**Visit note: tracked chassis for a 1/16 radio-controlled tank**

The customer is a hobby brand that sells finished tanks and has them made under contract. Its deck and turret are ready. It needs the running lower hull beneath them, with drive, running gear, battery, engine sound and radio control. Volume is 20,000 a year.

Fixed by the scale drawing and the deck:
- Six road wheels a side, about 47 mm across, 260 mm from first to last. Drive sprocket at the rear, idler at the front.
- Tracks of visible separate links, 38 mm wide, 179 mm between centres.
- The deck sits on a hull 137.6 mm wide, with its main rim 84.6 mm above ground. It has six studs for 3 mm screws from below, at 194.3 mm behind and 29.3 and 144 mm ahead of the wheelbase's middle, and 46, 55.8 and 39 mm either side of the centreline.
- Deck and turret weigh 2.5 kg. They draw up to 1 A at battery voltage and need a serial line each way.
- The brand's chargers are for 7.4 V lithium packs, its handsets for 2.4 GHz.

Targets:
- At most 450 mm long; nothing higher than 100 mm.
- At most 1.8 kg with battery.
- 0.5 m/s on the flat, a 30 degree carpeted or grassy ramp, and turns on the spot.
- 24 minutes of mixed driving on a charge.
- Standing loaded, 25 mm clear under the belly. Each wheel rises 7 mm on its own.
- Stops by itself if the radio link is lost.
- Survives running into a skirting board at full speed.
- Used indoors and on dry, dusty paths, 0 to 35 °C.
- The owner changes the battery without lifting the deck, and resets track tension and swaps worn units with hand tools.

The maker is a general model and appliance contractor: machining, sheet metal, casting, plastics, printing, wire work and electronics assembly, in house or from regular suppliers.

**Design reasoning**

**What the tracks must pull**

At the limits the tank weighs 1.8 + 2.5 = 4.3 kg, or 42 N. A 30 degree ramp takes 21 N. I add 15 % of the weight for rolling, 6 N, so each track pulls about 14 N. Turning on the spot with a friction of 0.7 over 260 mm of contact needs 0.7 × 42 × 0.26 / 4 = 1.9 N m. Over 179 mm between tracks that is 11 N each, or 14 N with rolling, as much as on the ramp.

**One motor a side, lying past each other**

A single motor with steering clutches can drive and steer, but turning on the spot would also need a reversing train. Two motors do it with wiring alone. I take the 380 size: 15,000 rpm idle, 12 mN m working, 20 mN m at a 5 A limit.

Both point inward. End to end they need 2 × 37.8 = 75.6 mm, and there are 70 mm between their mounting faces. So the left one lies higher and further back. Their axes are 29.7 mm apart, which leaves 2 mm between the cans.

**A long, flat gear train**

Twelve teeth at a track pitch of 10.3 mm put the pins on a 19.9 mm radius. At 0.5 m/s the sprocket turns at 243 rpm, so the ratio can't exceed 62. The ramp needs 0.27 N m. With 69 % of the torque passing the gears, the ratio must be at least 33. I choose 45.

Two stages of 6.7 to 1 would need a last wheel of some 80 teeth. At module 0.7 it is 57 mm across. Centred on the sprocket's axis at 50 mm, it would reach down to 21 mm, through the belly at 31. Four stages fit: 12:48 and 17:53 at module 0.6, 14:46 at 0.7 and 20:22 at 1. The box tops out at 89 mm.

Each sprocket gets 0.012 × 45 × 0.69 = 0.37 N m, a pull of 19 N, and 0.62 N m or 31 N at the current limit. With a tenth lost in the last mesh, the third stage's teeth then carry 0.62 N m / 16.1 mm = 39 N. On a 5 mm face, with a form factor of 0.3, that is about 37 MPa. At the working current it is 22 MPa; whether warm teeth last at that isn't shown, and needs a fatigue calculation.

The three cluster gears and the output gear are moulded, nylon meshing with acetal, under PTFE grease. The motor's pinion is hobbed brass. The clusters turn on 3 mm steel pins in turned brass bushes. Two stamped 1.5 mm steel plates stand 20 mm apart on three brass posts, whose spigots dowel them in line. The 8 mm steel output shaft runs in a sintered bronze bush outside and an acetal cap inside. Both boxes stack their gears in the same order from left to right, so the two shafts differ.

**A tub that is also the bearing housing**

A folded hull has about 950 cm² of sheet. In 1 mm steel that is 0.75 kg, two fifths of the mass allowed. Aluminium would pass, but twelve arm bearings, six roller stubs and all the bosses would have to be added. At 20,000 a year a moulded ABS tub brings them with it, at 2 mm walls. Moulding asks for draft on every wall, and slides for both sides and for the lugs at the rear.

**Wheels 4 mm apart that still swing**

Torsion bars across the hull are one way to spring the wheels, but at 41 mm above ground two of them would cut through the battery bay's walls and two more through the space for the control board. I use trailing arms with a coil spring round each pivot.

The arm is 21 mm long, hangs 40 degrees down and swings up 30, so the wheel rises 9.85 mm. It also moves back 4.6 mm toward the wheel behind. If that one hangs, the axles are 48.4 mm apart and the stretched tyres measure 47.8. A 25 mm arm with the same swing would leave 0.2 mm.

The spring is 1.5 mm wire and gives 8.5 N mm a degree. At rest a wheel carries 3.5 N. With 2 degrees of preload it would sink about 1.5 mm and put the deck's rim too low. Holding it up takes 3.5 N × 16.1 mm / 8.5 N mm = 6.6 degrees, so I give 7, which hold 3.7 N. On the bump stop that is 315 N mm: 15 N at the wheel and about 950 MPa in the wire. Small bumps will reach the hull. The spring's leg meets the arm 18 mm out, where 7 degrees are 2.2 mm, and the cone that winds it up lifts it only 1 mm. So each arm goes in hanging 5 degrees lower, which leaves the cone 0.6 mm to lift, and is then raised to take its spindle.

The acetal arm has its own 7.5 mm sleeve, which turns in the hull. A spindle keyed in from inside holds it and stops its droop; a moulded peg outside takes the bumps.

**Tracks and what runs in them**

A link has about 1.1 cm³. In zinc, 160 of them would weigh well over 1 kg. Acetal takes that to about 0.25 kg and runs dry on 1.2 mm steel pins. Two slides core the pin holes.

Each road wheel is a pair of ABS discs 4.8 mm apart, and the track's 2.4 mm horns run between them. Rubber tyres snap over a bead on each rim. The wheels turn on cold-formed 4 mm steel axles.

**An idler that sets the tension**

A sliding idler needs a slot and a long screw in the nose. A crank needs one screw. It has a 7 mm throw and locks on face teeth every 15 degrees. From its lowest setting to its tightest, the distance from front wheel to idler grows from 43.3 to 49.9 mm. In reverse the tight run passes round the idler and loads it with up to 2 × 31 = 62 N. The hull's wall is about 4.4 mm thick behind the crank's seat for this and for knocks.

**Current, heat and leads**

Two motors at 5 A, the deck at 1 A and the electronics at 0.5 A make 11.5 A. The bought pack of two 18650 cells gives 20 A; its connector and the main fuse are rated at 15 A. The rocker switch carries only a transistor's gate current.

One board holds the radio, two motor drivers and the amplifier for a 40 mm speaker. It sits by the right wall. Motor leads are 18 AWG with latching plugs, battery leads 16 AWG. The battery's bullet connectors are one pin and one socket, so they can't be swapped on the board. The drivers short an idle motor, which brakes the tank.

**Assembly and service**

Springs, arms and spindles go on first, then wheels, rollers and idlers. Each gearbox is built on the bench, lowered in, pushed outward so that its shaft passes the wall, and held by three screws from below. Sprockets and tracks follow, then board, speaker and leads.

The battery loads from below behind a door with two screws. A track opens by pushing out one pin. The gearboxes come out in the reverse order of assembly: deck, speaker and board first, then track and sprocket, and the right gearbox before the left.

**Check against the brief**

- Scale and deck sizes, 7.4 V pack and 2.4 GHz radio: met, but for the rim's height. With the load centred and nominal springs the rim stands within 0.5 mm of its 84.6, but each degree of preload short of 6.6 lowers it about 0.3 mm, so the springs' tolerance has to be settled. The tyres measure 47.8 mm once stretched on.
- Length and height: met, 402 mm of 450 (about 2 mm more at the idler's foremost setting) and 89 mm of 100.
- Mass: estimated 1.55 kg, to be weighed.
- Payload: met; 3.5 N a wheel at rest, against 15 N on the stop.
- Speed: 0.69 m/s unloaded; loaded speed to be tested.
- Ramp: pull met, 37 N against 27. Grip of acetal tracks to be tested: 30 degrees need a friction of 0.58, and if carpet or grass gives less, the links need rubber pads. Smooth boards will let them slip.
- Turning on the spot: pull met at a friction of 0.7, 19 N against 14 a track. Thick carpet and grass hold the links harder; to be tested.
- Running time: 1.8 Ah over 0.4 h allows 4.5 A on average. With the deck at its full 1 A and the electronics at 0.5 A, that leaves 1.5 A a motor. To be tested.
- Belly clearance and wheel rise: met with the load centred, about 31 mm against 25 and nearly 10 mm against 7; off centre too, until a wheel carries 7.7 N at rest.
- Stop on lost signal: provided by the board. A shorted motor brakes but doesn't lock, so the tank may creep on a ramp; to be tested. If it does, the motors need a holding brake, unless the customer allows the creep.
- Deck supply and serial lines: met, by a four-way lead with its own 1.5 A fuse.
- Skirting board: about 1 J at full speed, to be tested. The idlers strike first; the force on their cranks and seats is still to be calculated.
- Dust and temperature: to be tested; the gearboxes are open and unsealed, and need covers if grit gets in.
- Battery, tension and spares: met with hand tools. Wheel halves are glued, so a wheel is replaced whole.

Some weak spots stay open. There is no slip clutch, so a jammed track relies on the drivers' limit and a 2 s cut-off; I have yet to work out the rotor's shock on the teeth. Each driver loses 3.4 W when hot at the motor's working 3.3 A, and I estimate it then runs just under its 150 °C limit. That is too close in a closed plastic hull with lithium cells, so a thermistor lies on the board by each driver. Between it and the chip I allow 15 K a watt, to be measured. When either reads 70 °C, its chip is at about 121 °C at the working current, and the controller holds both motors to 2.8 A. That leaves 2.4 W a driver and 0.30 N m a sprocket, where the ramp needs 0.27. At 90 °C, with the chip at about 127 °C, it brakes both motors. Above the working current the sensor alone would be late: at 4.5 A a driver loses 6.3 W, and its chip would be at 165 °C when the sensor reads 70. So the controller also reckons each chip's heat, as the sensor's reading plus 15 K for each watt lost on average over the last 2 s. From 121 °C it holds both motors to 2.8 A for 10 s. Shorter peaks are left to the chip's own shutdown. Long, heavy pulls may lose force by it; to be tested. Each output gear sits on only 4.2 mm of its shaft. At the current limit the shaft's flat alone would press 480 N on 1.9 × 4.2 mm of acetal, 60 MPa on average and twice that at the edge, well past its yield of about 65. So the seat must be made longer, or the share of torque that its knurl takes be calculated, and then tested. The bump stops have no buffers, and the tyres pass each other with 0.6 mm to spare. Before release the pegs need a sum for hard bumps, and the gap one for tyre tolerance and arm play.

design.py (build123d, millimetres) builds the pieces and their assembly, and ends with product, the parts list, where each made piece names the folder of its shop programs. Its other words: bodies: what moves as one, the first standing still; joins: how the copies of a body hold; joints: a tree, each at 0 in the pose drawn; stops: copies that meet at the end of a range; loops: pins that close a linkage; couples: gears, screws, belts and cables; springs: their two ends; cables: drawn only; order: each copy with the way it comes from, and how far; show: about six seconds of the product at work; carries: the load of its use; yearly: how many are made in a year; spec: the ratings, loads, sizes and flows of such a product; drives: what moves each axis; tools: tool points with their payload. Part 1 of 3:

FILE: design.py
"""Tracked lower hull of a 1/16 radio-controlled tank. +x is its front, +y its left side."""

import math

from build123d import *


SIDES = {"left": 1, "right": -1}
BOTH = list(SIDES.values())
DRAFT = 1  # degrees
PRESS = 0.04  # interference of a press fit
UP = (Align.CENTER, Align.CENTER, Align.MIN)
DOWN = (Align.CENTER, Align.CENTER, Align.MAX)


def polar(radius, angle, about=(0, 0)):
    return about[0] + radius * math.cos(math.radians(angle)), about[1] + radius * math.sin(math.radians(angle))


def bearing(a, b):
    return math.degrees(math.atan2(b[1] - a[1], b[0] - a[0]))


# Track
TRACK_Y, TRACK_W, PITCH, LINKS = 89.5, 38, 10.3, 80
KNUCKLE, TREAD = 1.7, 2.3  # from the pins to the wheel side and to the ground side
PAD_HALF, PAD_END, PAD_FLOOR, PAD_RIB = 15.8, 7.8, 1.1, 1
BAR_FROM, BAR_TO = -1.3, 1.7  # the raised cross bar
CONNECTOR_W, CONNECTOR_FROM, LINK_PLAY = 3, 6.7, 0.2
BORE_SHIFT = 0.07  # puts the play on the pin's idle side, so that the pitch holds under pull
HORN_X, HORN_L, HORN_T, HORN_H = 4.6, 4.6, 2.4, 5
HORN_CORE = (1.6, 1.2, 2.2)
WEDGE_BOLT, DUMMY_PIN = (0.8, 0.5), 0.4  # on each connector: its bolt's radius and height, the depth of its second pin's end
TRACK_PIN_D, TRACK_PIN_L, TRACK_PIN_KNURL, LINK_SWING = 1.2, 37.6, 2.8, 40

# Road wheels
STATIONS, STATION_STEP = 6, 52
WHEEL_R, RIM_R, RIM_IN, DISC_BACK, RIM_TOP = 23.5, 20.8, 19.7, 2.4, 12.2
DISH = [(19.2, 6.4), (17.8, 6.2), (17.4, 4.6), (15.5, 4.6)]  # from the rim's foot inward
HUB_R, HUB_TOP, HUB_MOUTH, HUB_FLOOR = 7, 6.6, 5.6, 1
SPIGOT_R, SPIGOT_END = 4, -12  # the wheel runs on the axle from here to its hub's floor
BEAD_R, BEAD_Z = RIM_R + 0.9, 5.8  # a bead round the rim keeps the tyre on
BEAD = [(RIM_R, BEAD_Z - 0.2), (BEAD_R, BEAD_Z), (BEAD_R - 0.02, BEAD_Z + 1.4), (RIM_R, BEAD_Z + 2.4)]
POCKETS, POCKET, POCKET_FLOOR = 6, [(7.6, -1.8), (14.4, -4.2), (14.4, 4.2), (7.6, 1.8)], 4.2
STUD_AT, STUD_R, STUD_TOP = 10.2, 0.9, 5.4  # one in each pocket
TYRE_TOP, TYRE_SHOULDER, TYRE_STRETCH, NOTCHES, NOTCH_W = 11.6, 9.8, 0.45, 24, 0.8
AXLE_D, AXLE_L, AXLE_KNURL, AXLE_THREAD, RUN_PLAY = 4, 22, 7.5, 7, 0.2
WHEEL_X = [STATION_STEP * (k - (STATIONS - 1) / 2) for k in range(STATIONS)]
WHEEL_Z = TREAD + KNUCKLE + WHEEL_R
AXLE_END = TRACK_Y + HUB_FLOOR + RUN_PLAY

# Suspension
ARM_L, ARM_DROOP, ARM_TRAVEL = 21, 40, 30  # a wheel rises 9.9, and its stretched tyre stays 0.6 clear of the one behind it
ARM_Y, ARM_T, ARM_HUB_R, ARM_BOSS_R, ARM_WEB = 73.6, 3.4, 6.5, 4, 1.3
SLEEVE_D, SLEEVE_L, SLEEVE_DRAFT, BEARING_R = 7.5, 12.4, 0.55, 5.3  # the arm's sleeve runs in a bore of the hull that has the same draft
SPINDLE_D, SPINDLE_FLAT, SPINDLE_L, CAM_T, CAM_R = 5.4, 2.2, 6, 3, 4.3
FINGER_W, TAB_L, TAB_ANGLE = 2.4, 4.3, 45
ARM_ROOT, ARM_TIP, BUMP_AT, BUMP_R = ARM_HUB_R - 0.2, ARM_BOSS_R - 0.1, 13, 3.5  # the arm's half widths; where along it the bump stop meets it
WIRE, COIL_R, COIL_PITCH, COIL_Y, COIL_START, HULL_LEG, ARM_LEG, PRELOAD = 1.5, 6.5, 1.55, 69.05, 45, 12, 20, 7  # 8.5 N mm a degree: 15 N at the wheel on the bump stop. Drawn as fitted; free, the arm's leg hangs lower by the preload's degrees
SPRING_PEG_R, SPRING_PEG_AT = 1.5, 10
BEARING_Y, CAM_Y = ARM_Y - SLEEVE_L + RUN_PLAY, ARM_Y - SLEEVE_L - CAM_T
PIVOTS = [polar(ARM_L, ARM_DROOP, (x, WHEEL_Z)) for x in WHEEL_X]
ARM_RAISED = 180 + ARM_DROOP - ARM_TRAVEL
BUMP_STOPS = [polar(ARM_ROOT + (ARM_TIP - ARM_ROOT) * BUMP_AT / ARM_L + BUMP_R + 0.08, ARM_RAISED - 90, polar(BUMP_AT, ARM_RAISED, at)) for at in PIVOTS]
ARM_LEG_HEADING = 180 + ARM_DROOP - math.degrees(math.asin((COIL_R + WIRE / 2 + ARM_BOSS_R) / ARM_L))
COIL_WRAP = COIL_START - (ARM_LEG_HEADING + 90) + 3 * 360

# Return rollers
ROLLERS = [(-102, 62.9), (0, 63.9), (102, 64.9)]  # the top run climbs toward the idler
ROLLER_R, ROLLER_Y, ROLLER_L, STUB_D = 6, 73, 10.5, 6

# Idlers
IDLER_R, IDLER_RIM, IDLER_W, IDLER_WEB, IDLER_HUB_R, IDLER_HUB = 16, 14.4, 10.6, 5.2, 3.8, 5.6
IDLER_SPOKES, IDLER_SPOKE_W, IDLER_WINDOW, IDLER_DOG = 6, 2.2, (4.4, 11.5), 0.6
CRANK_AT, CRANK_THROW, CRANK_ANGLE, CRANK_Y, CRANK_T, CRANK_FLANGE = (158.6, 59.9), 7, -45, 69, 8, 3.5
CRANK_RANGE = (-45, 120)  # between these the idler clears the front wheel, on its bump stop too; the range takes up more than one link, and is tightest at 30
SEAT_R, SEAT_IN, SEAT_TEETH, SEAT_TOOTH, SEAT_PILOT, SEAT_PILOT_H, CRANK_WEB = 6.8, 5, 24, 0.6, 3.1, 2, 3.3
SEAT_ARC, SEAT_RIB_STEP = (135, 360), 75  # the seat ends at the hull's rim; its teeth and ribs stand between these angles, where track and knocks press
SEAT_BRACE = (10, 225)  # length and direction of the rib that props the seat's foot against the step in the wall
SEAT_PAD = (153, 168.5, 59.6)  # from x, to x, inner face: the wall is twice as thick behind the seat, which takes frontal knocks
IDLER_AT = polar(CRANK_THROW, CRANK_ANGLE, CRANK_AT)

# Sprockets
SPROCKET_AT, SPROCKET_TEETH, SPROCKET_TIP, DRUM_R, DRUM_IN = (-177, 50), 12, 22.2, 17.5, 15.7
RING_FROM, RING_TO, SPROCKET_WEB, SPROCKET_WEB_T = 16.3, 18.7, 12.5, 2
SPROCKET_TOOTH = [(17, 2.6), (18.3, 1.55), (19.8, 1.35), (21.7, 0.8), (SPROCKET_TIP, 0.4)]  # radius, half width
TOOTH_LEAD, TOOTH_LEAD_R = 1, 18.8  # the teeth's inner sides are bevelled, and steer a track that has run aside back between the rings
SPOKES, SPOKE_W, SPOKE_WINDOW = 4, 6, (7, 13.4)
RIVETS, RIVET_AT, RIVET = 24, 14.4, (0.5, 0.5)  # round the web: radius and height
SPROCKET_HUB_R, SPROCKET_HUB_TOP, SPROCKET_MOUTH, SPROCKET_SEAT, SPROCKET_SPLIT = 5.9, 14, 3.8, 9, -8.5
PITCH_R = PITCH / 2 / math.sin(math.pi / SPROCKET_TEETH)
SEATED_PIN = 8 * 360 / SPROCKET_TEETH - math.degrees(CONNECTOR_FROM / 2 / PITCH_R)  # a tooth stands midway between two connectors

# Gearboxes. Gears are measured from the plate on their +y side. Nylon meshes with acetal; teeth, pins and shaft cap are filled with PTFE grease
PLATE_T, INNER_Y, GAP, FOOT_Z, FOOT_Y, FOOT_X, BEND_R = 1.5, 38, 20, 41, 22, (-176, -112), 1
THREAD, COLLAR = 2.5, 1  # the plates' threads are tapped in drawn collars
STAGES = [(0.6, 12, 48, 0.3), (0.6, 17, 53, 0), (0.7, 14, 46, 0.3), (1, 20, 22, 0)]  # module, pinion, wheel, shift
BACKLASH, GEAR_PLAY, GEAR_HUB_R, GEAR_WEB, GEAR_RIM = 0.12, 0.15, 2.9, 2, 1.7
GATE_HUB_R, GATE_D = 4.1, 0.8  # one end of a cluster's hub is wide enough for the gate's stub to stand outside the bush's flange
GEAR_FACES = [((7.8, 12.2), (1.65, 7.8)), ((1.9, 6.2), (6.2, 12.2)), ((6.7, 11.7), (11.7, 18.35))]  # each cluster's wheel and pinion
OUTPUT_FACE, PINION_L, PINION_LEAD = (12.1, 18.3), 6, 0.3
PIN_SEAT, CAP_SEAT, BUSH_SEAT = 5, 9, 11  # reamed in the plates
GEAR_PIN_D, GEAR_PIN_L, PIN_BUSH = 3, 22, (PIN_SEAT + PRESS, 2.5, 6.5, 1.5)  # shank diameter and length, flange diameter and thickness
CENTRES = [m * (a + b) / 2 for m, a, b, _ in STAGES]
RATIO = math.prod(b / a for _, a, b, _ in STAGES)
FIRST_AT, THIRD_AT = (-122, 72.5), polar(CENTRES[3], 28, SPROCKET_AT)
SECOND_AT = polar(CENTRES[2], bearing(THIRD_AT, FIRST_AT) - math.degrees(math.acos(math.dist(THIRD_AT, FIRST_AT) / 2 / CENTRES[2])), THIRD_AT)
GEAR_AT = [FIRST_AT, SECOND_AT, THIRD_AT]
MOTOR_AT = {1: polar(CENTRES[0], 186, FIRST_AT), -1: polar(CENTRES[0], 297, FIRST_AT)}
EAR_ANGLE, EAR_SPAN, EAR_R, MOTOR_PLATE_R = {1: 44, -1: 140}, 17, 3.6, 8.5
EARS = {s: [polar(r, EAR_ANGLE[s], MOTOR_AT[s]) for r in (EAR_SPAN, -EAR_SPAN)] for s in MOTOR_AT}
POSTS, POST_D, POST_THREAD = [(-151.5, 82.3), (-104, 74), EARS[-1][1]], 5, 7
POST_GROOVE = (4, 1, 0.4)  # from the +y plate, width, depth
POST_SEAT, POST_SPIGOT = 3.8, 1.3  # a spigot at each end of a post dowels the plates to each other in reamed holes
FOOT_SCREWS = [(-164, 31), (-138, 26), (-122, 31)]
FOOT_STOPS, FOOT_STOP_TOP = (-160, -118), 42.7  # ribs of the hull that square the gearbox
PLATE_FOOT = [(-188.5, 64, 4), (-188.5, 43, 7), (-109, 43, 1), (-105, 41.2, 2), (-96.6, 41.2, 3.5)]  # x, z, corner radius
REST_X, REST_FROM, REST_RAMP, REST_TOP = -166, 55, (2, 1), PLATE_FOOT[1][1] - 0.1  # a rib of the hull under the outer plate takes the track's downward pull
CAM_NOTCH = [(-122, 43, 1), (-119, 48, 2), (-109.5, 48, 2), (-106.5, 41.2, 2)]  # in the outer plate, over the last arm's cam
LOBED_TOP = [(-99.6, 79.4, 4.5), (-108.8, 79.8, 1), (-113.7, 89, 14), (-132.5, 88.4, 14), (-137.6, 79.8, 1), (-146.2, 80, 1), (-147.4, 86.2, 2.5), (-153, 86.6, 4)]
STRAIGHT_TOP = [(-99.6, 85.5, 7), (-154, 86, 5)]
SHAFT_D, SHAFT_FLAT, SHAFT_END, SHAFT_SHOULDER, SHAFT_THREAD = 8, 3, 90, 72, 10
SEAT_D, GEAR_FLAT, JOURNAL_D, JOURNAL_END = 6, 2.3, 4, -3  # the gear's seat has a flat and a knurl
CLIP_GROOVE, CLIP_D, CLIP_T = 6, 12, 0.7  # DIN 6799
CAP = (CAP_SEAT + 2 * PRESS, 4.5, 12, 1)  # as PIN_BUSH
SHAFT_BUSH, SHAFT_BUSH_BORE = (BUSH_SEAT + PRESS, 3.5, 14, 1.2), SHAFT_D + 0.06
CLIP_AT = GAP - SHAFT_BUSH[3] - 0.1 - CLIP_T
CLIP_LAND, NECK_D = CLIP_AT - 1.7, 7  # the left shaft has a neck that passes the third gear's wheel
SEAT_END = {1: GAP - OUTPUT_FACE[0], -1: CLIP_LAND}  # the shoulder that each output gear is pressed against

# Motor: size 380, with its standard face
MOTOR_D, MOTOR_L, MOTOR_CAP, MOTOR_BOSS, MOTOR_BOSS_H, MOTOR_SCREWS = 27.7, 37.8, 3.5, 10, 2, 8
MOTOR_SHAFT, MOTOR_SHAFT_L, TERMINAL_R, TERMINAL_L, TERMINAL_ANGLE = 2.3, 15, 10, 4.5, 37
MOTOR_RPM, RATED_NM, PEAK_NM, GEARING = 15000, 0.012, 0.02, 0.69 * RATIO  # torque at 3.3 A and at the drivers' limit of 5 A; meshes and plain bearings pass 69 %
MOTOR_Y, PINION_BORE = INNER_Y - 2 * PLATE_T, MOTOR_SHAFT - 0.02
PINION_Y = MOTOR_Y + MOTOR_SHAFT_L - PINION_L  # a flat ram presses it on until it is flush with the shaft's end

# Hull
WALL, BELLY, RIM_Z, HULL_HALF, LEDGE_Z = 2, 31, 84.6, 68.8, 36.5
FLOOR = BELLY + WALL
SUNK = FLOOR - 0.5  # where fittings take root
KEEL = [(-218, 80), (-202, 54), (-191.5, BELLY), (139, BELLY), (152, 35), (156.5, 43.2), (173, 56.6)]
SHEER = [(-230, 80.6), (-207, 80.6), (-206.4, RIM_Z), (-62, RIM_Z), (-61.6, 81.4), (23, 81.4), (23.4, RIM_Z), (104.4, RIM_Z), (152, 66.4), (174, 58.2)]
PLAN = [(-240, HULL_HALF), (153, HULL_HALF), (154.5, 64.4), (168, 64.4), (169, 59.4), (190, 59.4)]
LEDGES = [(-98, 42.5, 41), (131, 153, 46)]  # from x, to x, inner edge
LEDGES += [(x - 8, x + 7.5, CAM_Y - 0.7) for x, _ in (PIVOTS[0], *PIVOTS[3:5])]  # so that every arm's bearing stands on one
FINGER_L = (PIVOTS[0][1] - LEDGE_Z - FINGER_W / 2 - 0.02) / math.sin(math.radians(ARM_DROOP))  # a hanging arm's finger rests on the ledge
BRACKET_X, BRACKET_Y, BRACKET_FLANGE = 7, 56.5, (5, 44)  # ahead of each middle bearing; its flange's length and top
BAND_X, BAND_TOP, BAND_Y = (-136, 152), 48.5, 64.6  # the thicker strip that carries the arms
DRIVE_RECESS_R, RECESS_Y, SHAFT_HOLE = 24.5, 66, SHAFT_D + 1.2  # the wall catches the shaft if the sprocket is knocked
DAMPER_RECESSES = [[(56, 39), (77, 39), (77, 59), (56, 58)], [(106, 39), (126, 39), (126, 59.5), (106, 54.5)]]
DECK_BOSSES, BOSS_R, BOSS_BORE = [(-194.3, 46, 73.7), (29.3, 55.8, 74), (144, 39, 54.8)], 4.5, 5.8  # x, y, top
MIDDLE_BOSS = (-48.5, 0, 42)
BAY_X, BAY_HALF, BAY_TOP, BAY_WING, BAY_WING_Y = (40, 100), 30, 65.3, (49.5, 90.5), 46
WIRE_HOLE, WIRE_HOLE_D = (53, -22), 6  # the battery lead's two bullets pass it one after the other
SOCKET_AT, SOCKET_SIZE, SOCKET_POST = (93.5, 22), (8.5, 10, 4), (86.5, 25.5, 7)
GUSSET_X, GUSSET_TOP, GUSSET_FOOT, RIB_T = -74, 66.5, 52, 1.2
FLOOR_RIBS, FLOOR_RING = [(-42, 42), (-172.5, 27)], (-157, 12, 8)  # x, half length; x, y, radius
REAR_LUGS, REAR_LUG_TIP = [21.5 * k for k in range(-2, 3)], (-217.8, 64.5)
REAR_RIM, REAR_RIM_Y = [KEEL[0], (-212.5, 64.8), (-203.6, 49.6), (-199.8, 52), (-216.5, 80)], 65.6  # the rear plate's raised side edges
REAR_SLOTS, REAR_PADS = [(-210.5, y) for y in (-33, 0, 33)], [(-208.5, y) for y in (-46, 46)]
REAR_STEP = (-208, -201.5, -40, 40, 50, 60)
NOSE_RIB, NOSE_RIB_Y = [(161.5, 49), (169, 55), (162, 53.4)], 37.7
PAD_AT, PAD_SIZE = (-16, 5.8), (17.5, 16.5, 1)

# Speaker
SPEAKER_AT, CUP_R, CUP_FOOT, CUP_TOP, CUP_WALL, LID_T = (-27, 35), 25, 46, 70, 1.6, 2
CUP_SPIGOT, CUP_BOSS = 2, 8  # its screw goes in from under the hull
GRILLE_R, GRILLE_CELL, GRILLE_BAR, CUP_NOTCH = 17.2, (7.4, 3.9), 1.2, -83
SPEAKER_D, SPEAKER_H, SPEAKER_RIM, SPEAKER_RIM_H, SPEAKER_TRAY, SPEAKER_FLOOR, SPEAKER_MAGNET = 40, 5.5, 2.6, 0.7, 3, 32.6, 17

# Battery, switch and control board
CELL_D, PACK_L, PACK_AT = 18.6, 68, (70, 8)  # two 18650 cells in a sleeve
DOOR_T, DOOR_PLAY, DOOR_EAR, DOOR_SCREWS = 1.6, 0.3, (10, 4.2), [(70, -32.5), (70, 48.5)]  # the door lies flush with the belly
PACK_Z, PACK_PLAY = BELLY + DOOR_T, 0.3
INSERT_D, INSERT_L = 4, 6  # M3 heat-set inserts take the door's screws
SWITCH_AT, SWITCH_CUT, SWITCH_RIM, SWITCH_DEPTH, SWITCH_TAB = (111, -4), (19.2, 13), (21, 15, 2), 12.5, 7.5  # 21 x 15 rocker switch
SWITCH_WELL, SWITCH_Z = (20, 26), BELLY + 4.5
BOARD_AT, BOARD_SIZE, BOARD_HOLES = (-23, -41.5, 40), (90, 28, 1.6), [(-29.5, -10.5), (22.3, -10.5), (0, 10.5)]
VH = (3.96, 1.14, 1.7, 3.9, 16.5)  # JST VH: pitch, pin, its hole, width of one way, mated height
PH = (2, 0.5, 0.75, 3.9, 8)  # JST PH
# Only the two motors' plugs are alike. Each socket's x and y on the board, family and ways:
SOCKETS = {"left": (-37.5, -8.3, VH, 2), "right": (-21.5, -8.3, VH, 2), "switch": (-10, -8.3, VH, 3), "speaker": (15.5, -10.2, PH, 2), "deck": (31, -10.2, PH, 4)}
BULLETS = {"plus": (1.5, -10), "minus": (7.5, -10)}  # the board has a pin for plus and a socket for minus, so the battery can't be reversed
BULLET_D, BULLET_PIN, BULLET_CUP, BULLET_L = 2.9, (2, 6), 5, 12  # 2 mm bullet connector: body, pin's diameter and length, solder cup, socket's length
BULLET_SLIT = (0.3, 5.5)  # two slits make four springs of the pin: width and depth
BULLET_HOLE, BULLET_SUNK = BULLET_D + 0.2, BOARD_SIZE[2] + 1
DRIVER_Y, DRIVER_BODY, DRIVER_SPAN = 1, (4.4, 5, 1.2), 6.4  # each motor's driver, HTSSOP-16, lies behind its socket; hot, it loses 3.4 W at the rated current
SINK, SINK_BACK = (10, 10, 10), 1.5  # its heat sink stands back from the plug's latch
SENSOR, SENSOR_Y = (1.6, 0.8, 0.8), 3.5  # its thermistor, 0603, lies on the copper that comes out from under the chip, below the heat sink's edge
XT30, XT30_AT = (10.5, 10.2, 5.2), (46, 4)  # each half of the battery's connector; it stands on the door, beside the cradle
DECK_PLUG_AT = (135, 3)

# Screws: head diameter and height, pilot hole
PAN_HEADS = {2.2: (4.2, 1.83), 2.5: (5, 2.1), 2.9: (5.5, 2.41), 3: (5.6, 2.4)}
PILOT = {2.2: 1.7, 2.9: 2.3}
WASHER_T = 0.5


# Shapes that several pieces use

def ring(profile):
    """A profile of (radius, z) turned about z."""
    with BuildPart() as turned:
        with BuildSketch(Plane.XZ):
            with BuildLine():
                Polyline(*profile, close=True)
            make_face()
        revolve(axis=Axis.Z)
    return turned.part


def post(radius, z0, z1, draft=DRAFT):
    """A round boss or core pin that has this radius at z1 and widens toward z0."""
    return ring([(0, z0), (radius + abs(z1 - z0) * math.tan(math.radians(draft)), z0), (radius, z1), (0, z1)])


def drafted(sketch, z0, z1, draft=DRAFT):
    """A sketch laid at z0 and drawn to z1, narrowing on the way."""
    with BuildPart() as prism:
        for face in sketch.faces():
            extrude(face if face.normal_at().Z > 0 else -face, abs(z1 - z0), taper=draft)
        if z1 < z0:
            mirror(about=Plane.XY, mode=Mode.REPLACE)
    return Pos(0, 0, z0) * prism.part


def block(x0, x1, y0, y1, z0, z1, draft=DRAFT):
    """A drafted block that has these sizes at z1 and widens toward z0."""
    more = 2 * abs(z1 - z0) * math.tan(math.radians(draft))
    with BuildSketch() as base:
        with Locations(((x0 + x1) / 2, (y0 + y1) / 2)):
            Rectangle(abs(x1 - x0) + more, abs(y1 - y0) + more)
    return drafted(base.sketch, z0, z1, draft)


def shape(corners):
    """A face from corners (u, v) or (u, v, radius)."""
    with BuildSketch() as face:
        with BuildLine():
            Polyline(*[c[:2] for c in corners], close=True)
        make_face()
        for u, v, radius in (c for c in corners if len(c) > 2 and c[2]):
            fillet(face.vertices().sort_by_distance((u, v, 0))[0], radius)
    return face.sketch


def across(face, y0, y1):
    """A face drawn in x and z, drawn out from y0 to y1."""
    with BuildPart() as prism:
        with BuildSketch(Plane.XZ.offset(-y0)):
            add(face)
        extrude(amount=abs(y1 - y0), dir=(0, y1 - y0, 0))
    return prism.part


def d_shape(diameter, flat):
    with BuildSketch() as face:
        Circle(diameter / 2)
        with Locations((flat, 0)):
            Rectangle(diameter, diameter, align=(Align.MIN, Align.CENTER), mode=Mode.SUBTRACT)
    return face.sketch


def windows(radii, spokes, width, corner):
    """The openings between the spokes of a wheel."""
    with BuildSketch() as face:
        Circle(radii[1])
        Circle(radii[0], mode=Mode.SUBTRACT)
        with PolarLocations(radii[1] / 2, spokes):
            Rectangle(radii[1] + 1, width, mode=Mode.SUBTRACT)
        fillet(face.vertices(), corner)
    return face.sketch


def on_side(side, at, y, angle=0, way=1):
    """A place on one side at (x, z): its z points away from the hull's middle (way -1: toward it), its x along the angle."""
    x, z = polar(1, angle)
    return Plane((at[0], side * y, at[1]), x_dir=(x, 0, z), z_dir=(0, side * way, 0)).location


# Hull

def set_in(corners, by):
    """An anticlockwise outline with every side moved inward."""
    moved = []
    for a, b, c in zip(corners[-1:] + corners, corners, corners[1:] + corners[:1]):
        turn = (bearing(b, c) - bearing(a, b) + 180) % 360 - 180
        moved.append(polar(by / math.cos(math.radians(turn / 2)), bearing(a, b) + 90 + turn / 2, b))
    return moved


def plan(inset):
    """The hull as seen from above, with its draft."""
    return drafted(shape(set_in([(x, -y) for x, y in PLAN] + PLAN[::-1], inset)), RIM_Z + 1, BELLY - 1)


def tub(inset):
    """The hull's body, open upward, with its faces set in by so much."""
    with BuildPart() as body:
        add(plan(inset))
        add(across(shape(set_in([(KEEL[0][0] - 1, 120), *KEEL, (KEEL[-1][0] + 1, 120)], inset)), -80, 80), mode=Mode.INTERSECT)
    return body.part


def underside_pockets(skin):
    """Battery bay, switch well, belly channels and screw wells, each with so much wall round it."""
    less, low = WALL - skin, BELLY - 2
    pockets = [block(BAY_X[0] + less, BAY_X[1] - less, less - BAY_HALF, BAY_HALF - less, low, BAY_TOP - less),
               block(BAY_WING[0] + less, BAY_WING[1] - less, 0, BAY_WING_Y - less, low, BAY_TOP - less)]
    half = DOOR_EAR[0] / 2 + DOOR_PLAY + skin
    pockets += [block(x - half, x + half, 0, y + math.copysign(half, y), low, BELLY + DOOR_EAR[1] + skin) for x, y in DOOR_SCREWS]
    x, y = [size / 2 + skin for size in SWITCH_WELL]
    pockets.append(Pos(*SWITCH_AT) * block(-x, x, -y, y, low, SWITCH_Z + skin, 3))
    thin = skin * (BOSS_R - BOSS_BORE / 2) / WALL
    wells = [(x, side * y, top) for x, y, top in DECK_BOSSES for side in (1, -1)] + [MIDDLE_BOSS, (*SPEAKER_AT, CUP_FOOT)]
    pockets += [Pos(x, y) * post(BOSS_BORE / 2 + thin, low, top - 2 * less, 0.6) for x, y, top in wells]
    pockets += [Pos(x, side * y) * post(3.2 + thin, low, FOOT_Z - PLATE_T - less) for x, y in FOOT_SCREWS for side in (1, -1)]
    pockets += [block(x0 + less, x1 - less, side * (y + less), side * 75, low, LEDGE_Z - less, 3) for x0, x1, y in LEDGES for side in (1, -1)]
    return pockets


def side_recesses(skin):
    """The recesses for sprocket and dampers. With a skin they stand inside the tub, and run down to its floor."""
    with BuildSketch() as drive:
        with Locations(SPROCKET_AT):
            Circle(DRIVE_RECESS_R + skin)  # inside, a full wall makes the step a little larger
            if skin:
                add(shape([(way * (DRIVE_RECESS_R + skin + more), z) for way, more, z in ((1, 0, 0), (-1, 0, 0), (-1, 1, -30), (1, 1, -30))]))
    faces = [drive.sketch]
    for (x0, z0), (x1, _), (_, z1), (_, z2) in DAMPER_RECESSES:
        foot = [(x0 - skin - 1, BELLY), (x1 + skin + 1, BELLY)] if skin else [(x0, z0, 2), (x1, z0, 2)]
        faces.append(shape([*foot, (x1 + skin, z1 + skin, 2 + skin), (x0 - skin, z2 + skin, 2 + skin)]))
    with BuildPart() as recesses:
        add([across(face, -72, 72) for face in faces])
        add(block(-230, 200, skin - RECESS_Y + 0.7, RECESS_Y - skin - 0.7, RIM_Z, 20), mode=Mode.SUBTRACT)
    return recesses.part


def room(skin):
    """What the tub holds, with so much of its wall taken as given."""
    with BuildPart() as inside:
        add(tub(skin))
        add([*underside_pockets(skin), *side_recesses(skin).solids()], mode=Mode.SUBTRACT)
    return inside.part


def seat_teeth(play=0):
    """The face teeth between hull and idler crank, standing on z = 0."""
    with BuildPart() as tooth:
        with BuildSketch(Plane.YZ.offset(SEAT_IN + 0.2 - 8 * play)):
            Trapezoid(1 + 2 * play, SEAT_TOOTH + play, 62, align=(Align.CENTER, Align.MIN))
        extrude(amount=SEAT_R - SEAT_IN - 0.4 + 16 * play)
    return [Rot(0, 0, k * 360 / SEAT_TEETH) * tooth.part for k in range(SEAT_TEETH)]


def screw_bosses():
    """Bosses on the floor for battery door and board: x, y, top, radius."""
    return [*[(x, y, BELLY + DOOR_EAR[1] + INSERT_L + 3.5, INSERT_D) for x, y in DOOR_SCREWS], *[(BOARD_AT[0] + x, BOARD_AT[1] + y, BOARD_AT[2], 2.4) for x, y in BOARD_HOLES]]


def rear_slots():
    return [block(x - 0.8, x + 0.8, y - 3.5, y + 3.5, 90, 55, 0.6) for x, y in REAR_SLOTS + REAR_PADS]


def wall_fittings(side):
    """What stands against a side wall inside the tub."""
    fittings = [block(*BAND_X, side * BAND_Y, side * 70, SUNK, BAND_TOP, 0.6)]
    for x, z in PIVOTS:  # the inner half of each arm's bearing
        arch = shape([(x - BEARING_R - 0.2, SUNK), (x + BEARING_R + 0.2, SUNK), (x + BEARING_R, z + BEARING_R, BEARING_R - 0.3), (x - BEARING_R, z + BEARING_R, BEARING_R - 0.3)])
        fittings.append(across(arch, side * 60, side * 67) & block(x - 7, x + 7, side * (BEARING_Y + 0.1), side * 68, SUNK, z + BEARING_R + 1, 0.6))
    for x in (x + BRACKET_X for x, _ in PIVOTS[1:-1]):
        fittings += [block(x, x + RIB_T, side * BRACKET_Y, side * 68, SUNK, BAND_TOP, 0.6), block(x + 0.5, x + BRACKET_FLANGE[0], side * (BRACKET_Y + 0.2), side * (BRACKET_Y + 0.2 + RIB_T), SUNK, BRACKET_FLANGE[1], 0.6)]
    fittings.append(block(*SEAT_PAD[:2], side * SEAT_PAD[2], side * 66, SUNK, SHEER[-2][1] + 1, 0.6))
    with BuildPart() as gusset:
        with BuildSketch(Plane.YZ.offset(GUSSET_X)):
            add(shape([(side * GUSSET_FOOT, LEDGE_Z - 0.5), (side * 67.5, LEDGE_Z - 0.5), (side * 67.5, GUSSET_TOP + 1.5)]))
        extrude(amount=2, both=True)
        add(block(GUSSET_X - 0.5, GUSSET_X + 0.5, -80, 80, SUNK, GUSSET_TOP + 2, 0.6), mode=Mode.INTERSECT)
    with BuildPart() as rest:  # the gearbox's outer plate slides up its ramp
        with BuildSketch(Plane.YZ.offset(REST_X)):
            add(shape([(side * u, z) for u, z in ((REST_FROM - 0.2, SUNK), (RECESS_Y, SUNK), (RECESS_Y, REST_TOP), (REST_FROM + REST_RAMP[0], REST_TOP), (REST_FROM, REST_TOP - REST_RAMP[1]))]))
        extrude(amount=2, both=True)
        add(block(REST_X - RIB_T / 2, REST_X + RIB_T / 2, -80, 80, BELLY, REST_TOP + 1, 0.6), mode=Mode.INTERSECT)
    x, y, top = DECK_BOSSES[1]
    tie = block(x - 0.5, x + 0.5, side * (y + BOSS_R - 0.8), side * 68, SUNK, top - 6, 0.6)
    return [*fittings, gusset.part, rest.part, tie, across(shape(NOSE_RIB), side * NOSE_RIB_Y - RIB_T / 2, side * NOSE_RIB_Y + RIB_T / 2)]


def floor_fittings():
    """What stands on the floor, the rear plate and the battery box."""
    def frame(at, length, width, z0, z1):
        x, y = length / 2, width / 2
        return Pos(*at) * (block(-x, x, -y, y, z0, z1) - block(RIB_T - x, x - RIB_T, RIB_T - y, y - RIB_T, z1, z0))

    x, y, r = FLOOR_RING
    return [*[block(x - 6, x + 2.2, y - 5, y + 5, 58, 71) for x, y in REAR_PADS], block(*REAR_STEP),
            *[block(x - RIB_T / 2, x + RIB_T / 2, -half, half, SUNK, FLOOR + 0.8) for x, half in FLOOR_RIBS],
            Pos(x, y) * ring([(r - 1, SUNK), (r, SUNK), (r, FLOOR + 0.4), (r - 1, FLOOR + 0.4)]),
            frame(PAD_AT, PAD_SIZE[0] + 6, PAD_SIZE[1] + 6, SUNK, FLOOR + 0.4),
            *[Pos(x, y) * post(radius, SUNK, top) for x, y, top, radius in screw_bosses()],
            *[block(x - RIB_T / 2, x + RIB_T / 2, side * (INNER_Y + 0.03), side * (INNER_Y + 6), SUNK, FOOT_STOP_TOP, 0.6) for x in FOOT_STOPS for side in BOTH],  # each gearbox is pushed outward against two ribs
            *[block(FOOT_X[1] + 0.05, FOOT_X[1] + 0.05 + RIB_T, side * (FOOT_Y + 2), side * (INNER_Y - 4), SUNK, FOOT_Z, 0.6) for side in BOTH],  # and forward against a third
            Pos(*SPEAKER_AT) * block(-14, 14, -RIB_T / 2, RIB_T / 2, SUNK, CUP_FOOT, 0.6),  # fins under the speaker cup
            Pos(*SPEAKER_AT) * block(-RIB_T / 2, RIB_T / 2, -12, 14, SUNK, CUP_FOOT, 0.6),
            frame(SOCKET_AT, *SOCKET_SIZE[:2], BAY_TOP - 0.5, BAY_TOP + SOCKET_SIZE[2]),
            Pos(*SOCKET_POST[:2]) * post(1.9, BAY_TOP - 0.5, BAY_TOP + SOCKET_POST[2]),
            Pos(*SOCKET_POST[:2]) * block(-4, 0, -0.6, 0.6, BAY_TOP - 0.5, BAY_TOP + SOCKET_POST[2] - 1, 2)]


def side_bosses(side):
    """Arm bearings, spring pegs, bump stops, roller stubs and the idler crank's toothed seat."""
    root = HULL_HALF - 1.3
    pegs = [polar(SPRING_PEG_AT, COIL_START + 90, polar(COIL_R + WIRE / 2 + SPRING_PEG_R, COIL_START, at)) for at in PIVOTS]
    stub = post(STUB_D / 2 + 1, root, ROLLER_Y - RUN_PLAY) + post(STUB_D / 2 - 0.1, root, ROLLER_Y + ROLLER_L + RUN_PLAY, 0.6)
    seat = [ring([(SEAT_IN + 0.1, 0), (SEAT_R, 0), (SEAT_R + 0.1, -5.5), (SEAT_IN - 0.1, -5.5)]), post(SEAT_PILOT - 0.1, -5.5, SEAT_PILOT_H - 0.2, 0.6)]
    tooth, rib = seat_teeth()[0], block(SEAT_PILOT - 0.5, SEAT_IN + 0.5, -0.5, 0.5, -5.5, -0.3, 0.6)
    brace = on_side(side, polar((SEAT_IN + SEAT_R) / 2, 270, CRANK_AT), CRANK_Y, SEAT_BRACE[1]) * block(0, SEAT_BRACE[0], -RIB_T / 2, RIB_T / 2, -5.5, -1, 0.6)
    return [*[on_side(side, at, 0) * post(BEARING_R, root, ARM_Y - RUN_PLAY) for at in PIVOTS], *[on_side(side, at, 0) * post(SPRING_PEG_R - 0.06, root, COIL_Y + 3.4) for at in pegs],
            *[on_side(side, at, 0) * post(BUMP_R, BAND_Y + 0.4, ARM_Y + ARM_T - 0.7) for at in BUMP_STOPS],
            *[on_side(side, at, 0) * stub for at in ROLLERS], *[on_side(side, CRANK_AT, CRANK_Y, CRANK_ANGLE) * part for part in seat], brace,
            *[on_side(side, CRANK_AT, CRANK_Y, angle) * part for part, step in ((tooth, 360 // SEAT_TEETH), (rib, SEAT_RIB_STEP)) for angle in range(SEAT_ARC[0], SEAT_ARC[1] + 1, step)]]


def sleeve_radius(y):
    return SLEEVE_D / 2 + (y - ARM_Y + SLEEVE_L) * math.tan(math.radians(SLEEVE_DRAFT))


def side_holes(side):
    pilot, mouth = PILOT[2.2] / 2 - 0.05, ARM_Y - RUN_PLAY
    bore = [(sleeve_radius(y) + RUN_PLAY / 2 + lead, y) for y, lead in ((BEARING_Y - 0.5, 0), (mouth - 0.3, 0), (mouth + 0.1, 0.4))]
    return [*[on_side(side, at, 0) * ring([(0, bore[0][1]), *bore, (0, bore[-1][1])]) for at in PIVOTS],
            *[on_side(side, at, 0) * post(BUMP_R - 1.8, ARM_Y + ARM_T, HULL_HALF - 1.5) for at in BUMP_STOPS],
            *[on_side(side, at, 0) * post(pilot, ROLLER_Y + ROLLER_L + 1, RECESS_Y - 0.5, 0.5) for at in ROLLERS],
            on_side(side, CRANK_AT, CRANK_Y) * post(PILOT[2.9] / 2 - 0.05, SEAT_PILOT_H, SEAT_PAD[2] + 1.2 - CRANK_Y, 0.5), on_side(side, SPROCKET_AT, RECESS_Y) * post(SHAFT_HOLE / 2, 1, -3)]


def floor_holes():
    socket = ring([(0, 1), (3.3, 1), (3.2, -2), (1.65, -2), (1.65, -5), (0, -5)])  # for a boss of the deck or the speaker cup, and its screw
    holes = [Pos(x, side * y, top) * socket for x, y, top in DECK_BOSSES for side in BOTH] + [Pos(*SPEAKER_AT, CUP_FOOT) * socket]
    holes += [Pos(x, side * y, FOOT_Z - PLATE_T) * post(THREAD / 2 + 0.2, 1, -3) for x, y in FOOT_SCREWS for side in BOTH]
    holes += [Pos(x, y, BELLY + DOOR_EAR[1]) * ring([(0, -1), (INSERT_D / 2, -1), (INSERT_D / 2, INSERT_L), (1.7, INSERT_L), (1.6, INSERT_L + 1.5), (0, INSERT_L + 1.5)]) for x, y in DOOR_SCREWS]
    holes += [Pos(*BOARD_AT) * Pos(x, y) * post(PILOT[2.2] / 2 - 0.05, 1, -6, 0.5) for x, y in BOARD_HOLES]
    return [*holes, Pos(*MIDDLE_BOSS) * post(1.5, 1, -5), Pos(*WIRE_HOLE, BAY_TOP) * post(WIRE_HOLE_D / 2, 1, -3),
            Pos(*SWITCH_AT, SWITCH_Z + 1) * Box(SWITCH_CUT[1], SWITCH_CUT[0] + 0.2, 3, mode=Mode.PRIVATE)]


def battery_ribs():
    """Two ribs on the bay's roof, and two on each end wall whose ramps centre the pack as it is dropped in."""
    (x, y), roof = PACK_AT, BAY_TOP - 1
    ribs = [block(x - 15, x + 15, y + at - 0.5, y + at + 0.5, roof, PACK_Z + CELL_D + 0.4, 0.6) for at in (-14, 18)]
    for way in (1, -1):
        end = PACK_L / 2 + PACK_PLAY
        with BuildPart() as ramp:
            with BuildSketch(Plane.YZ.offset(BAY_X[0])):
                add(shape([(y + way * u, z) for u, z in ((end - 0.1, roof), (end + 0.1, PACK_Z + CELL_D / 2), (end + 2.6, PACK_Z + 0.5), (end + 2.6, roof))]))
            extrude(amount=BAY_X[1] - BAY_X[0], dir=(1, 0, 0))
        ribs += [ramp.part & block(cell - 0.5, cell + 0.5, -60, 60, BAY_TOP, PACK_Z, 0.6) for cell in (x - CELL_D / 2, x + CELL_D / 2)]
    return ribs


def make_hull():
    x, z = REAR_LUG_TIP
    hollow = room(WALL).cut(*wall_fittings(1), *wall_fittings(-1), *floor_fittings())
    lug = across(shape([(x, z + 0.5, 0.8), (x, z - 2.5, 0.8), (-202.6, z - 9), (-209.6, z + 2.5)]), -2, 2) & (Pos(0, 0, z) * Rot(0, 90, 0) * block(-10, 10, -1, 1, -200, x))
    lugs = [Pos(0, y) * lug for y in REAR_LUGS]
    rims = across(shape(REAR_RIM), -80, 80) & (plan(0) - block(-250, -190, -REAR_RIM_Y, REAR_RIM_Y, BELLY - 2, RIM_Z + 2))
    pockets, bosses, holes = [*underside_pockets(0), side_recesses(0), *rear_slots()], battery_ribs() + side_bosses(1) + side_bosses(-1), side_holes(1) + side_holes(-1) + floor_holes()
    with BuildPart() as hull:
        add(tub(0))
        add(pockets, mode=Mode.SUBTRACT)
        add([*lugs, *rims.solids(), *bosses])
        add(across(shape([*SHEER, (190, 50), (190, 130), (-230, 130)]), -80, 80), mode=Mode.SUBTRACT)
        add(hollow, mode=Mode.SUBTRACT)
        add(holes, mode=Mode.SUBTRACT)
    return hull.part


def make_battery_door():
    """Its inner face lies at z = 0; the screws' heads are sunk in its two ears."""
    inset, (ear, high) = WALL + DOOR_PLAY - (BAY_TOP - WALL - PACK_Z) * math.tan(math.radians(DRAFT)), DOOR_EAR
    with BuildPart() as door:
        with BuildSketch():
            with Locations((sum(BAY_X) / 2, 0)):
                RectangleRounded(BAY_X[1] - BAY_X[0] - 2 * inset, 2 * (BAY_HALF - inset), 1)
            with Locations((sum(BAY_WING) / 2, (BAY_WING_Y - inset) / 2)):
                RectangleRounded(BAY_WING[1] - BAY_WING[0] - 2 * inset, BAY_WING_Y - inset, 1)
        extrude(amount=-DOOR_T)
        for x, y in DOOR_SCREWS:
            with Locations((x, y)):
                add(block(-ear / 2, ear / 2, -ear / 2, ear / 2, -DOOR_T, high - DOOR_T))
                add(ring([(0, -DOOR_T), (3.1, -DOOR_T), (3, high - 2 * DOOR_T), (1.6, high - 2 * DOOR_T), (1.6, high), (0, high)]), mode=Mode.SUBTRACT)
        for way in (1, -1):  # cradle for the battery
            x = PACK_AT[0] + way * (CELL_D + 0.9)
            add(block(x - 0.6, x + 0.6, WALL - BAY_HALF + 0.2, BAY_HALF - WALL - 0.2, -0.5, 10, 0.6))
    return door.part


# Track

def horn_core():
    (length, width, depth), x = HORN_CORE, HORN_X - 0.9
    return block(x - length / 2, x + length / 2, -width / 2, width / 2, PAD_FLOOR, PAD_FLOOR - depth, 5)


def make_track_link():
    """Its own pin lies at x = 0, the next link's at x = PITCH; the tread is +z."""
    slot = CONNECTOR_W / 2 + LINK_PLAY
    with BuildPart() as link:
        with BuildSketch(Plane.XZ):
            Circle(KNUCKLE)
            add(shape([(0, -KNUCKLE), (PAD_END - 0.7, -KNUCKLE), (PAD_END, -0.9), (PAD_END, 0), (PAD_END - 0.2, TREAD), (BAR_FROM + 0.2, TREAD), (BAR_FROM, 0)]))
        extrude(amount=PAD_HALF, both=True)
        with BuildSketch(Plane.XZ):  # necks between the pads and the end connectors
            with Locations((CONNECTOR_FROM, 0)):
                Circle(KNUCKLE)
            with Locations((PAD_END - 0.5, 0)):
                Rectangle(3, 4, align=(Align.MIN, Align.CENTER), mode=Mode.SUBTRACT)
        extrude(amount=TRACK_W / 2 - 1, both=True)
        with BuildSketch(mode=Mode.PRIVATE) as pads:  # the two recessed pads
            with Locations(*[((BAR_TO + PAD_END - PAD_RIB) / 2, way * (PAD_HALF + slot) / 2) for way in (1, -1)]):
                Rectangle(PAD_END - PAD_RIB - BAR_TO, PAD_HALF - slot - 2 * PAD_RIB)
        add(drafted(pads.sketch, TREAD, PAD_FLOOR, 8), mode=Mode.SUBTRACT)
        with Locations((0, 0, PAD_FLOOR)):
            Box(3 * PITCH, 2 * slot, TREAD, align=UP, mode=Mode.SUBTRACT)
        Box(2 * (KNUCKLE + LINK_PLAY), 2 * slot, 3 * TREAD, mode=Mode.SUBTRACT)  # takes the last link's centre connector
        for y in (0, (TRACK_W - CONNECTOR_W) / 2, (CONNECTOR_W - TRACK_W) / 2):
            with BuildSketch(Plane.XZ.offset(y)):
                with Locations(((CONNECTOR_FROM + PITCH) / 2, 0)):
                    SlotCenterToCenter(PITCH - CONNECTOR_FROM, 2 * KNUCKLE)
            extrude(amount=CONNECTOR_W / 2, both=True)
            with BuildSketch(Plane.XY.offset(KNUCKLE)):
                with Locations(((CONNECTOR_FROM + PITCH) / 2, y)):
                    RegularPolygon(WEDGE_BOLT[0], 6)
            extrude(amount=WEDGE_BOLT[1])
        with Locations(*[Location((CONNECTOR_FROM, way * TRACK_W / 2, 0), (90, 0, 0)) for way in (1, -1)]):
            Cylinder(TRACK_PIN_D / 2, 2 * DUMMY_PIN, mode=Mode.SUBTRACT)
        with BuildSketch(Plane.XY.offset(-KNUCKLE)):
            with Locations((HORN_X, 0)):
                Rectangle(HORN_L, HORN_T)
        with BuildSketch(Plane.XY.offset(-KNUCKLE - HORN_H)):
            with Locations((HORN_X, 0)):
                Rectangle(HORN_L / 3, HORN_T / 2)
        loft()
        add(horn_core(), mode=Mode.SUBTRACT)
        with BuildSketch(Plane.XZ):
            with Locations((BORE_SHIFT, 0)):
                Circle((TRACK_PIN_D + LINK_PLAY) / 2)
            with Locations((PITCH, 0)):
                Circle((TRACK_PIN_D - PRESS) / 2)
        extrude(amount=TRACK_W / 2, both=True, mode=Mode.SUBTRACT)
        with BuildSketch(Plane.XZ):  # the centre connector hooks over the pin, so that it needs no side core
            with Locations((PITCH, -KNUCKLE / 2)):
                SlotCenterToCenter(KNUCKLE, TRACK_PIN_D + 0.1, rotation=90)
        extrude(amount=slot, both=True, mode=Mode.SUBTRACT)
    return link.part


def pin_profile(d, length):
    """A pin that is pointed at -z, and has its edge broken at z = 0."""
    return [(0, -length), (0.4 * d, -length), (d / 2, 0.2 * d - length), (d / 2, -0.05 * d), (0.45 * d, 0), (0, 0)]


def make_track_pin():
    """Its knurled end lies at z = 0; the knurl is drawn smooth"""
    with BuildPart() as pin:
        add(ring(pin_profile(TRACK_PIN_D, TRACK_PIN_L)))
    return pin.part


def track_line(start, sag):
    """The line of the pins as close points (x, z): from an angle on the sprocket under the wheels, round the idler and back over the rollers."""
    def tangent(a, b):
        return bearing(a[0], b[0]) - 90 - math.degrees(math.asin((b[1] - a[1]) / math.dist(a[0], b[0])))

    def arc(guide, first, last):
        steps = math.ceil(2 * (last - first))
        return [polar(guide[1], first + (last - first) * k / steps, guide[0]) for k in range(steps + 1)]

    sprocket, idler = (SPROCKET_AT, PITCH_R), (IDLER_AT, math.hypot(IDLER_R + KNUCKLE + 0.08, PITCH / 2))
    rear, front = [((x, WHEEL_Z), WHEEL_R + KNUCKLE) for x in (WHEEL_X[0] - 1, WHEEL_X[-1] + 1)]
    down, up = tangent(sprocket, rear), tangent(front, idler)
    line = arc(sprocket, start - 360, down) + arc(rear, down, -90) + arc(front, -90, up) + arc(idler, up, 90)
    (x0, z0), (x1, z1) = line[-1], polar(ROLLER_R + KNUCKLE + 0.1, 90, ROLLERS[-1])
    return line + [(x0 + (x1 - x0) * k / 100, z0 + (z1 - z0) * k / 100 - sag * math.sin(math.pi * k / 100) ** 2) for k in range(1, 101)] + arc(sprocket, 90, start + 40)


def track_pins(turn=0):
    """Where the pins lie when the sprocket has turned forward by so many degrees. The span behind the idler sags until the loop closes."""
    def lay(sag):
        line, k = track_line(SEATED_PIN - turn, sag), 1
        pins = line[:1]
        while len(pins) <= LINKS:
            while math.dist(pins[-1], line[k]) < PITCH:
                k += 1
            (x0, z0), (x1, z1), (x, z) = line[k - 1], line[k], pins[-1]
            a, b, c = (x1 - x0) ** 2 + (z1 - z0) ** 2, (x0 - x) * (x1 - x0) + (z0 - z) * (z1 - z0), (x0 - x) ** 2 + (z0 - z) ** 2 - PITCH ** 2
            t = (math.sqrt(b * b - a * c) - b) / a
            pins.append((x0 + t * (x1 - x0), z0 + t * (z1 - z0)))
        return pins

    low, high = 0, 6
    for _ in range(20):
        sag = (low + high) / 2
        pins = lay(sag)
        low, high = (sag, high) if bearing(SPROCKET_AT, pins[-1]) % 360 > SEATED_PIN - turn else (low, sag)
    return [pins[(k - 1) % LINKS] for k in range(LINKS)]


# Running gear

def wheel_disc(top):
    """Rim and dished disc of a road wheel, without its hub's bore."""
    with BuildPart() as disc:
        add(ring([(0, DISC_BACK), (RIM_R - 0.04, DISC_BACK), *BEAD, (RIM_R - 0.08, top - 0.3), (RIM_R - 0.3, top), (RIM_IN, top), *DISH, (HUB_R, HUB_TOP), (0, HUB_TOP)]))
        with BuildSketch(mode=Mode.PRIVATE) as pockets:
            with PolarLocations(0, POCKETS):
                add(shape([(*corner, 0.8) for corner in POCKET]))
        add(drafted(pockets.sketch, HUB_TOP, POCKET_FLOOR, 8), mode=Mode.SUBTRACT)
        with PolarLocations(STUD_AT, POCKETS):
            add(post(STUD_R, POCKET_FLOOR, STUD_TOP, 5))
    return disc.part

def make_outer_wheel():
    bore = (AXLE_D + RUN_PLAY) / 2
    with BuildPart() as wheel:
        add(wheel_disc(RIM_TOP))
        add(ring([(0, DISC_BACK), (HUB_R + 0.2, DISC_BACK), (HUB_R, -DISC_BACK), (SPIGOT_R - 0.02, -DISC_BACK), (SPIGOT_R - 0.13, SPIGOT_END + 0.4), (SPIGOT_R - 0.5, SPIGOT_END), (0, SPIGOT_END)]))
        add(ring([(0, HUB_TOP), (HUB_MOUTH, HUB_TOP), (HUB_MOUTH - 0.2, HUB_FLOOR), (bore, HUB_FLOOR), (bore - 0.03, HUB_FLOOR - 2.5), (bore - 0.03, SPIGOT_END + 2.8), (bore, SPIGOT_END + 0.3), (bore + 0.3, SPIGOT_END), (0, SPIGOT_END)]), mode=Mode.SUBTRACT)
    return wheel.part


def make_inner_wheel():
    with BuildPart() as wheel:
        add(wheel_disc(TYRE_TOP))
        add(ring([(0, DISC_BACK), (SPIGOT_R + 0.3, DISC_BACK), (SPIGOT_R, DISC_BACK + 0.3), (SPIGOT_R - 0.04, HUB_TOP), (0, HUB_TOP)]), mode=Mode.SUBTRACT)
    return wheel.part


def make_tyre():
    """As moulded; its groove snaps over the rim's bead."""
    bore, groove = RIM_R - TYRE_STRETCH, [(r - TYRE_STRETCH, z) for r, z in BEAD[::-1]]
    notch = across(shape([(RIM_R + 0.3, TYRE_TOP + 1), (RIM_R + 0.3, TYRE_TOP - 0.7), (WHEEL_R + 0.4, TYRE_SHOULDER - 1.1), (WHEEL_R + 0.4, TYRE_TOP + 1)]), -NOTCH_W / 2, NOTCH_W / 2)
    with BuildPart() as tyre:
        add(ring([(bore, DISC_BACK), (WHEEL_R - 0.5, DISC_BACK), (WHEEL_R, DISC_BACK + 0.5), (WHEEL_R, TYRE_SHOULDER), (RIM_R + 0.4, TYRE_TOP), (bore, TYRE_TOP), *groove]))
        with PolarLocations(0, NOTCHES):
            add(notch, mode=Mode.SUBTRACT)
    return tyre.part


def make_axle():
    """The tapped end lies at z = 0, the knurled end at -z; the knurl is drawn smooth"""
    with BuildPart() as axle:
        add(ring(pin_profile(AXLE_D, AXLE_L)))
        add(ring([(0, 0), (1.25, 0), (1.25, -AXLE_THREAD), (1.025, -AXLE_THREAD), (1.025, -AXLE_THREAD - 1.5), (0, -AXLE_THREAD - 2.1)]), mode=Mode.SUBTRACT)
    return axle.part


def make_swing_arm():
    """Its inner face lies at z = 0. The cone on the axle's boss winds the spring's leg up as the sleeve is pushed home."""
    boss_from, boss_to, bore = AXLE_END - AXLE_L - ARM_Y, TRACK_Y + SPIGOT_END - RUN_PLAY - ARM_Y, (AXLE_D - PRESS) / 2
    with BuildPart() as arm:
        with BuildSketch():
            Circle(ARM_HUB_R)
            with Locations((ARM_L, 0)):
                Circle(ARM_BOSS_R + 0.05)
            add(shape([(0, -ARM_ROOT), (ARM_L, -ARM_TIP), (ARM_L, ARM_TIP), (0, ARM_ROOT)]))
        extrude(amount=ARM_T, taper=DRAFT)
        add(ring([(0, 0), (sleeve_radius(ARM_Y), 0), (SLEEVE_D / 2, 0.3 - SLEEVE_L), (SLEEVE_D / 2 - 0.3, -SLEEVE_L), (0, -SLEEVE_L)]))
        with Locations((ARM_L, 0)):
            add(ring([(0, 0), (ARM_BOSS_R, 0), (ARM_BOSS_R - 0.05, boss_from + 2), (ARM_BOSS_R - 1, boss_from), (0, boss_from)]))
            add(post(ARM_BOSS_R - 0.3, ARM_T, boss_to))
            add(ring([(0, boss_from), (bore, boss_from), (bore, boss_to - 0.3), (AXLE_D / 2 + 0.3, boss_to), (0, boss_to)]), mode=Mode.SUBTRACT)
        with BuildSketch(Plane.XY.offset(-SLEEVE_L)):
            add(d_shape(SPINDLE_D + 0.08, SPINDLE_FLAT + 0.04))
        extrude(amount=SPINDLE_L, mode=Mode.SUBTRACT)
        add(drafted(d_shape(SPINDLE_D + 0.7, SPINDLE_FLAT + 0.35), -SLEEVE_L, 0.4 - SLEEVE_L, 45), mode=Mode.SUBTRACT)  # lead-in
        add(ring([(0, -SLEEVE_L), (1.2, -SLEEVE_L), (1.2, SPINDLE_L - SLEEVE_L), (1.28, ARM_WEB), (2.3, ARM_WEB), (2.4, ARM_T), (0, ARM_T)]), mode=Mode.SUBTRACT)
    return arm.part


def make_arm_spindle():
    """It keys into the arm's sleeve, and x points along the arm. Its finger is the droop stop; a gripper takes it by its two tabs."""
    with BuildPart() as spindle:
        with BuildSketch(mode=Mode.PRIVATE) as cam:
            Circle(CAM_R)
            for length, angle in ((FINGER_L, 0), (TAB_L, 180 - TAB_ANGLE), (TAB_L, 180 + TAB_ANGLE)):
                with Locations(polar(length / 2, angle)):
                    SlotCenterToCenter(length, FINGER_W, rotation=angle)
        add(drafted(cam.sketch, CAM_T, 0, 0.6))
        with BuildSketch(Plane.XY.offset(CAM_T)):
            add(d_shape(SPINDLE_D, SPINDLE_FLAT))
        extrude(amount=SPINDLE_L)
        chamfer(spindle.edges().group_by(Axis.Z)[-1], 0.3)
        add(post(1.6, 0, CAM_T / 2), mode=Mode.SUBTRACT)
        Cylinder(PILOT[2.2] / 2, CAM_T + SPINDLE_L, align=UP, mode=Mode.SUBTRACT)
    return spindle.part


def spring_path(side):
    """Hull leg, coil and arm leg, seen from outside the hull."""
    rise = COIL_PITCH * COIL_WRAP / 360
    coil = Edge.make_helix(COIL_PITCH, rise, COIL_R, lefthand=side < 0).rotate(Axis.Z, -side * COIL_START)
    start, end = coil @ 0, coil @ 1
    first, last = [Vector(way.X, way.Y).normalized() for way in (coil % 0, coil % 1)]
    return [Edge.make_line(start - first * HULL_LEG, start), coil, Edge.make_line(end, end + last * ARM_LEG)]


def arm_spring(side):
    path = spring_path(side)
    with BuildPart() as spring:
        with BuildSketch(Plane(path[0] @ 0, z_dir=path[0] % 0)):
            Circle(WIRE / 2)
        sweep(path=Wire(path), is_frenet=True)
    return spring.part


def make_left_spring():
    return arm_spring(1)


def make_right_spring():
    return arm_spring(-1)


def make_return_roller():
    bore = STUB_D / 2 + 0.1
    with BuildPart() as roller:
        add(ring([(bore + 0.3, 0), (ROLLER_R - 0.4, 0), (ROLLER_R, 0.4), (ROLLER_R - 0.1, ROLLER_L - 0.6), (ROLLER_R - 0.7, ROLLER_L), (bore - 0.1, ROLLER_L), (bore, 0.3)]))
    return roller.part


def make_idler_half():
    with BuildPart() as idler:
        add(ring([(0, 0), (IDLER_HUB_R, 0), (IDLER_HUB_R + 0.1, DISC_BACK), (IDLER_R - 0.4, DISC_BACK), (IDLER_R, DISC_BACK + 0.4), (IDLER_R - 0.08, IDLER_W - 0.3), (IDLER_R - 0.4, IDLER_W), (IDLER_RIM + 0.2, IDLER_W),
                  (IDLER_RIM, IDLER_WEB + 1.5), (IDLER_RIM - 1.5, IDLER_WEB), (IDLER_HUB_R + 0.2, IDLER_WEB), (IDLER_HUB_R, IDLER_HUB), (0, IDLER_HUB)]))
        extrude(Pos(0, 0, IDLER_WEB) * windows(IDLER_WINDOW, IDLER_SPOKES, IDLER_SPOKE_W, 0.8), DISC_BACK - IDLER_WEB, mode=Mode.SUBTRACT)
        Cylinder(IDLER_HUB_R, IDLER_DOG, align=DOWN)  # a dog and its recess key the two halves
        Box(10, 10, 2 * IDLER_DOG, align=(Align.CENTER, Align.MAX, Align.CENTER), mode=Mode.SUBTRACT)
        Cylinder((AXLE_D + RUN_PLAY) / 2, 3 * IDLER_HUB, mode=Mode.SUBTRACT)
    return idler.part


IDLER_AXLE_END = TRACK_Y + IDLER_HUB + RUN_PLAY


def make_idler_crank():
    top, floor, bore = TRACK_Y - IDLER_HUB - RUN_PLAY - CRANK_Y, IDLER_AXLE_END - AXLE_L - CRANK_Y, (AXLE_D - PRESS) / 2
    with BuildPart() as crank:
        add(post(SEAT_R + 1, 0, CRANK_FLANGE))
        with BuildSketch():
            with Locations((CRANK_THROW / 2, 0)):
                SlotCenterToCenter(CRANK_THROW, 2 * ARM_BOSS_R + 1.4)
        extrude(amount=CRANK_T, taper=DRAFT)
        with Locations((CRANK_THROW, 0)):
            add(post(ARM_BOSS_R - 0.3, CRANK_T - 1, top))
            add(ring([(0, 2), (1.3, 2), (1.4, floor), (bore, floor), (bore, floor + AXLE_KNURL), (bore + 0.03, top - 0.3), (AXLE_D / 2 + 0.3, top), (0, top)]), mode=Mode.SUBTRACT)
        add(seat_teeth(0.03), mode=Mode.SUBTRACT)
        seat = SEAT_PILOT_H + CRANK_WEB
        add(ring([(0, 0), (SEAT_PILOT + 0.05, 0), (SEAT_PILOT, SEAT_PILOT_H), (1.55, SEAT_PILOT_H), (1.55, seat), (2.9, seat), (3, CRANK_T), (0, CRANK_T)]), mode=Mode.SUBTRACT)
    return crank.part
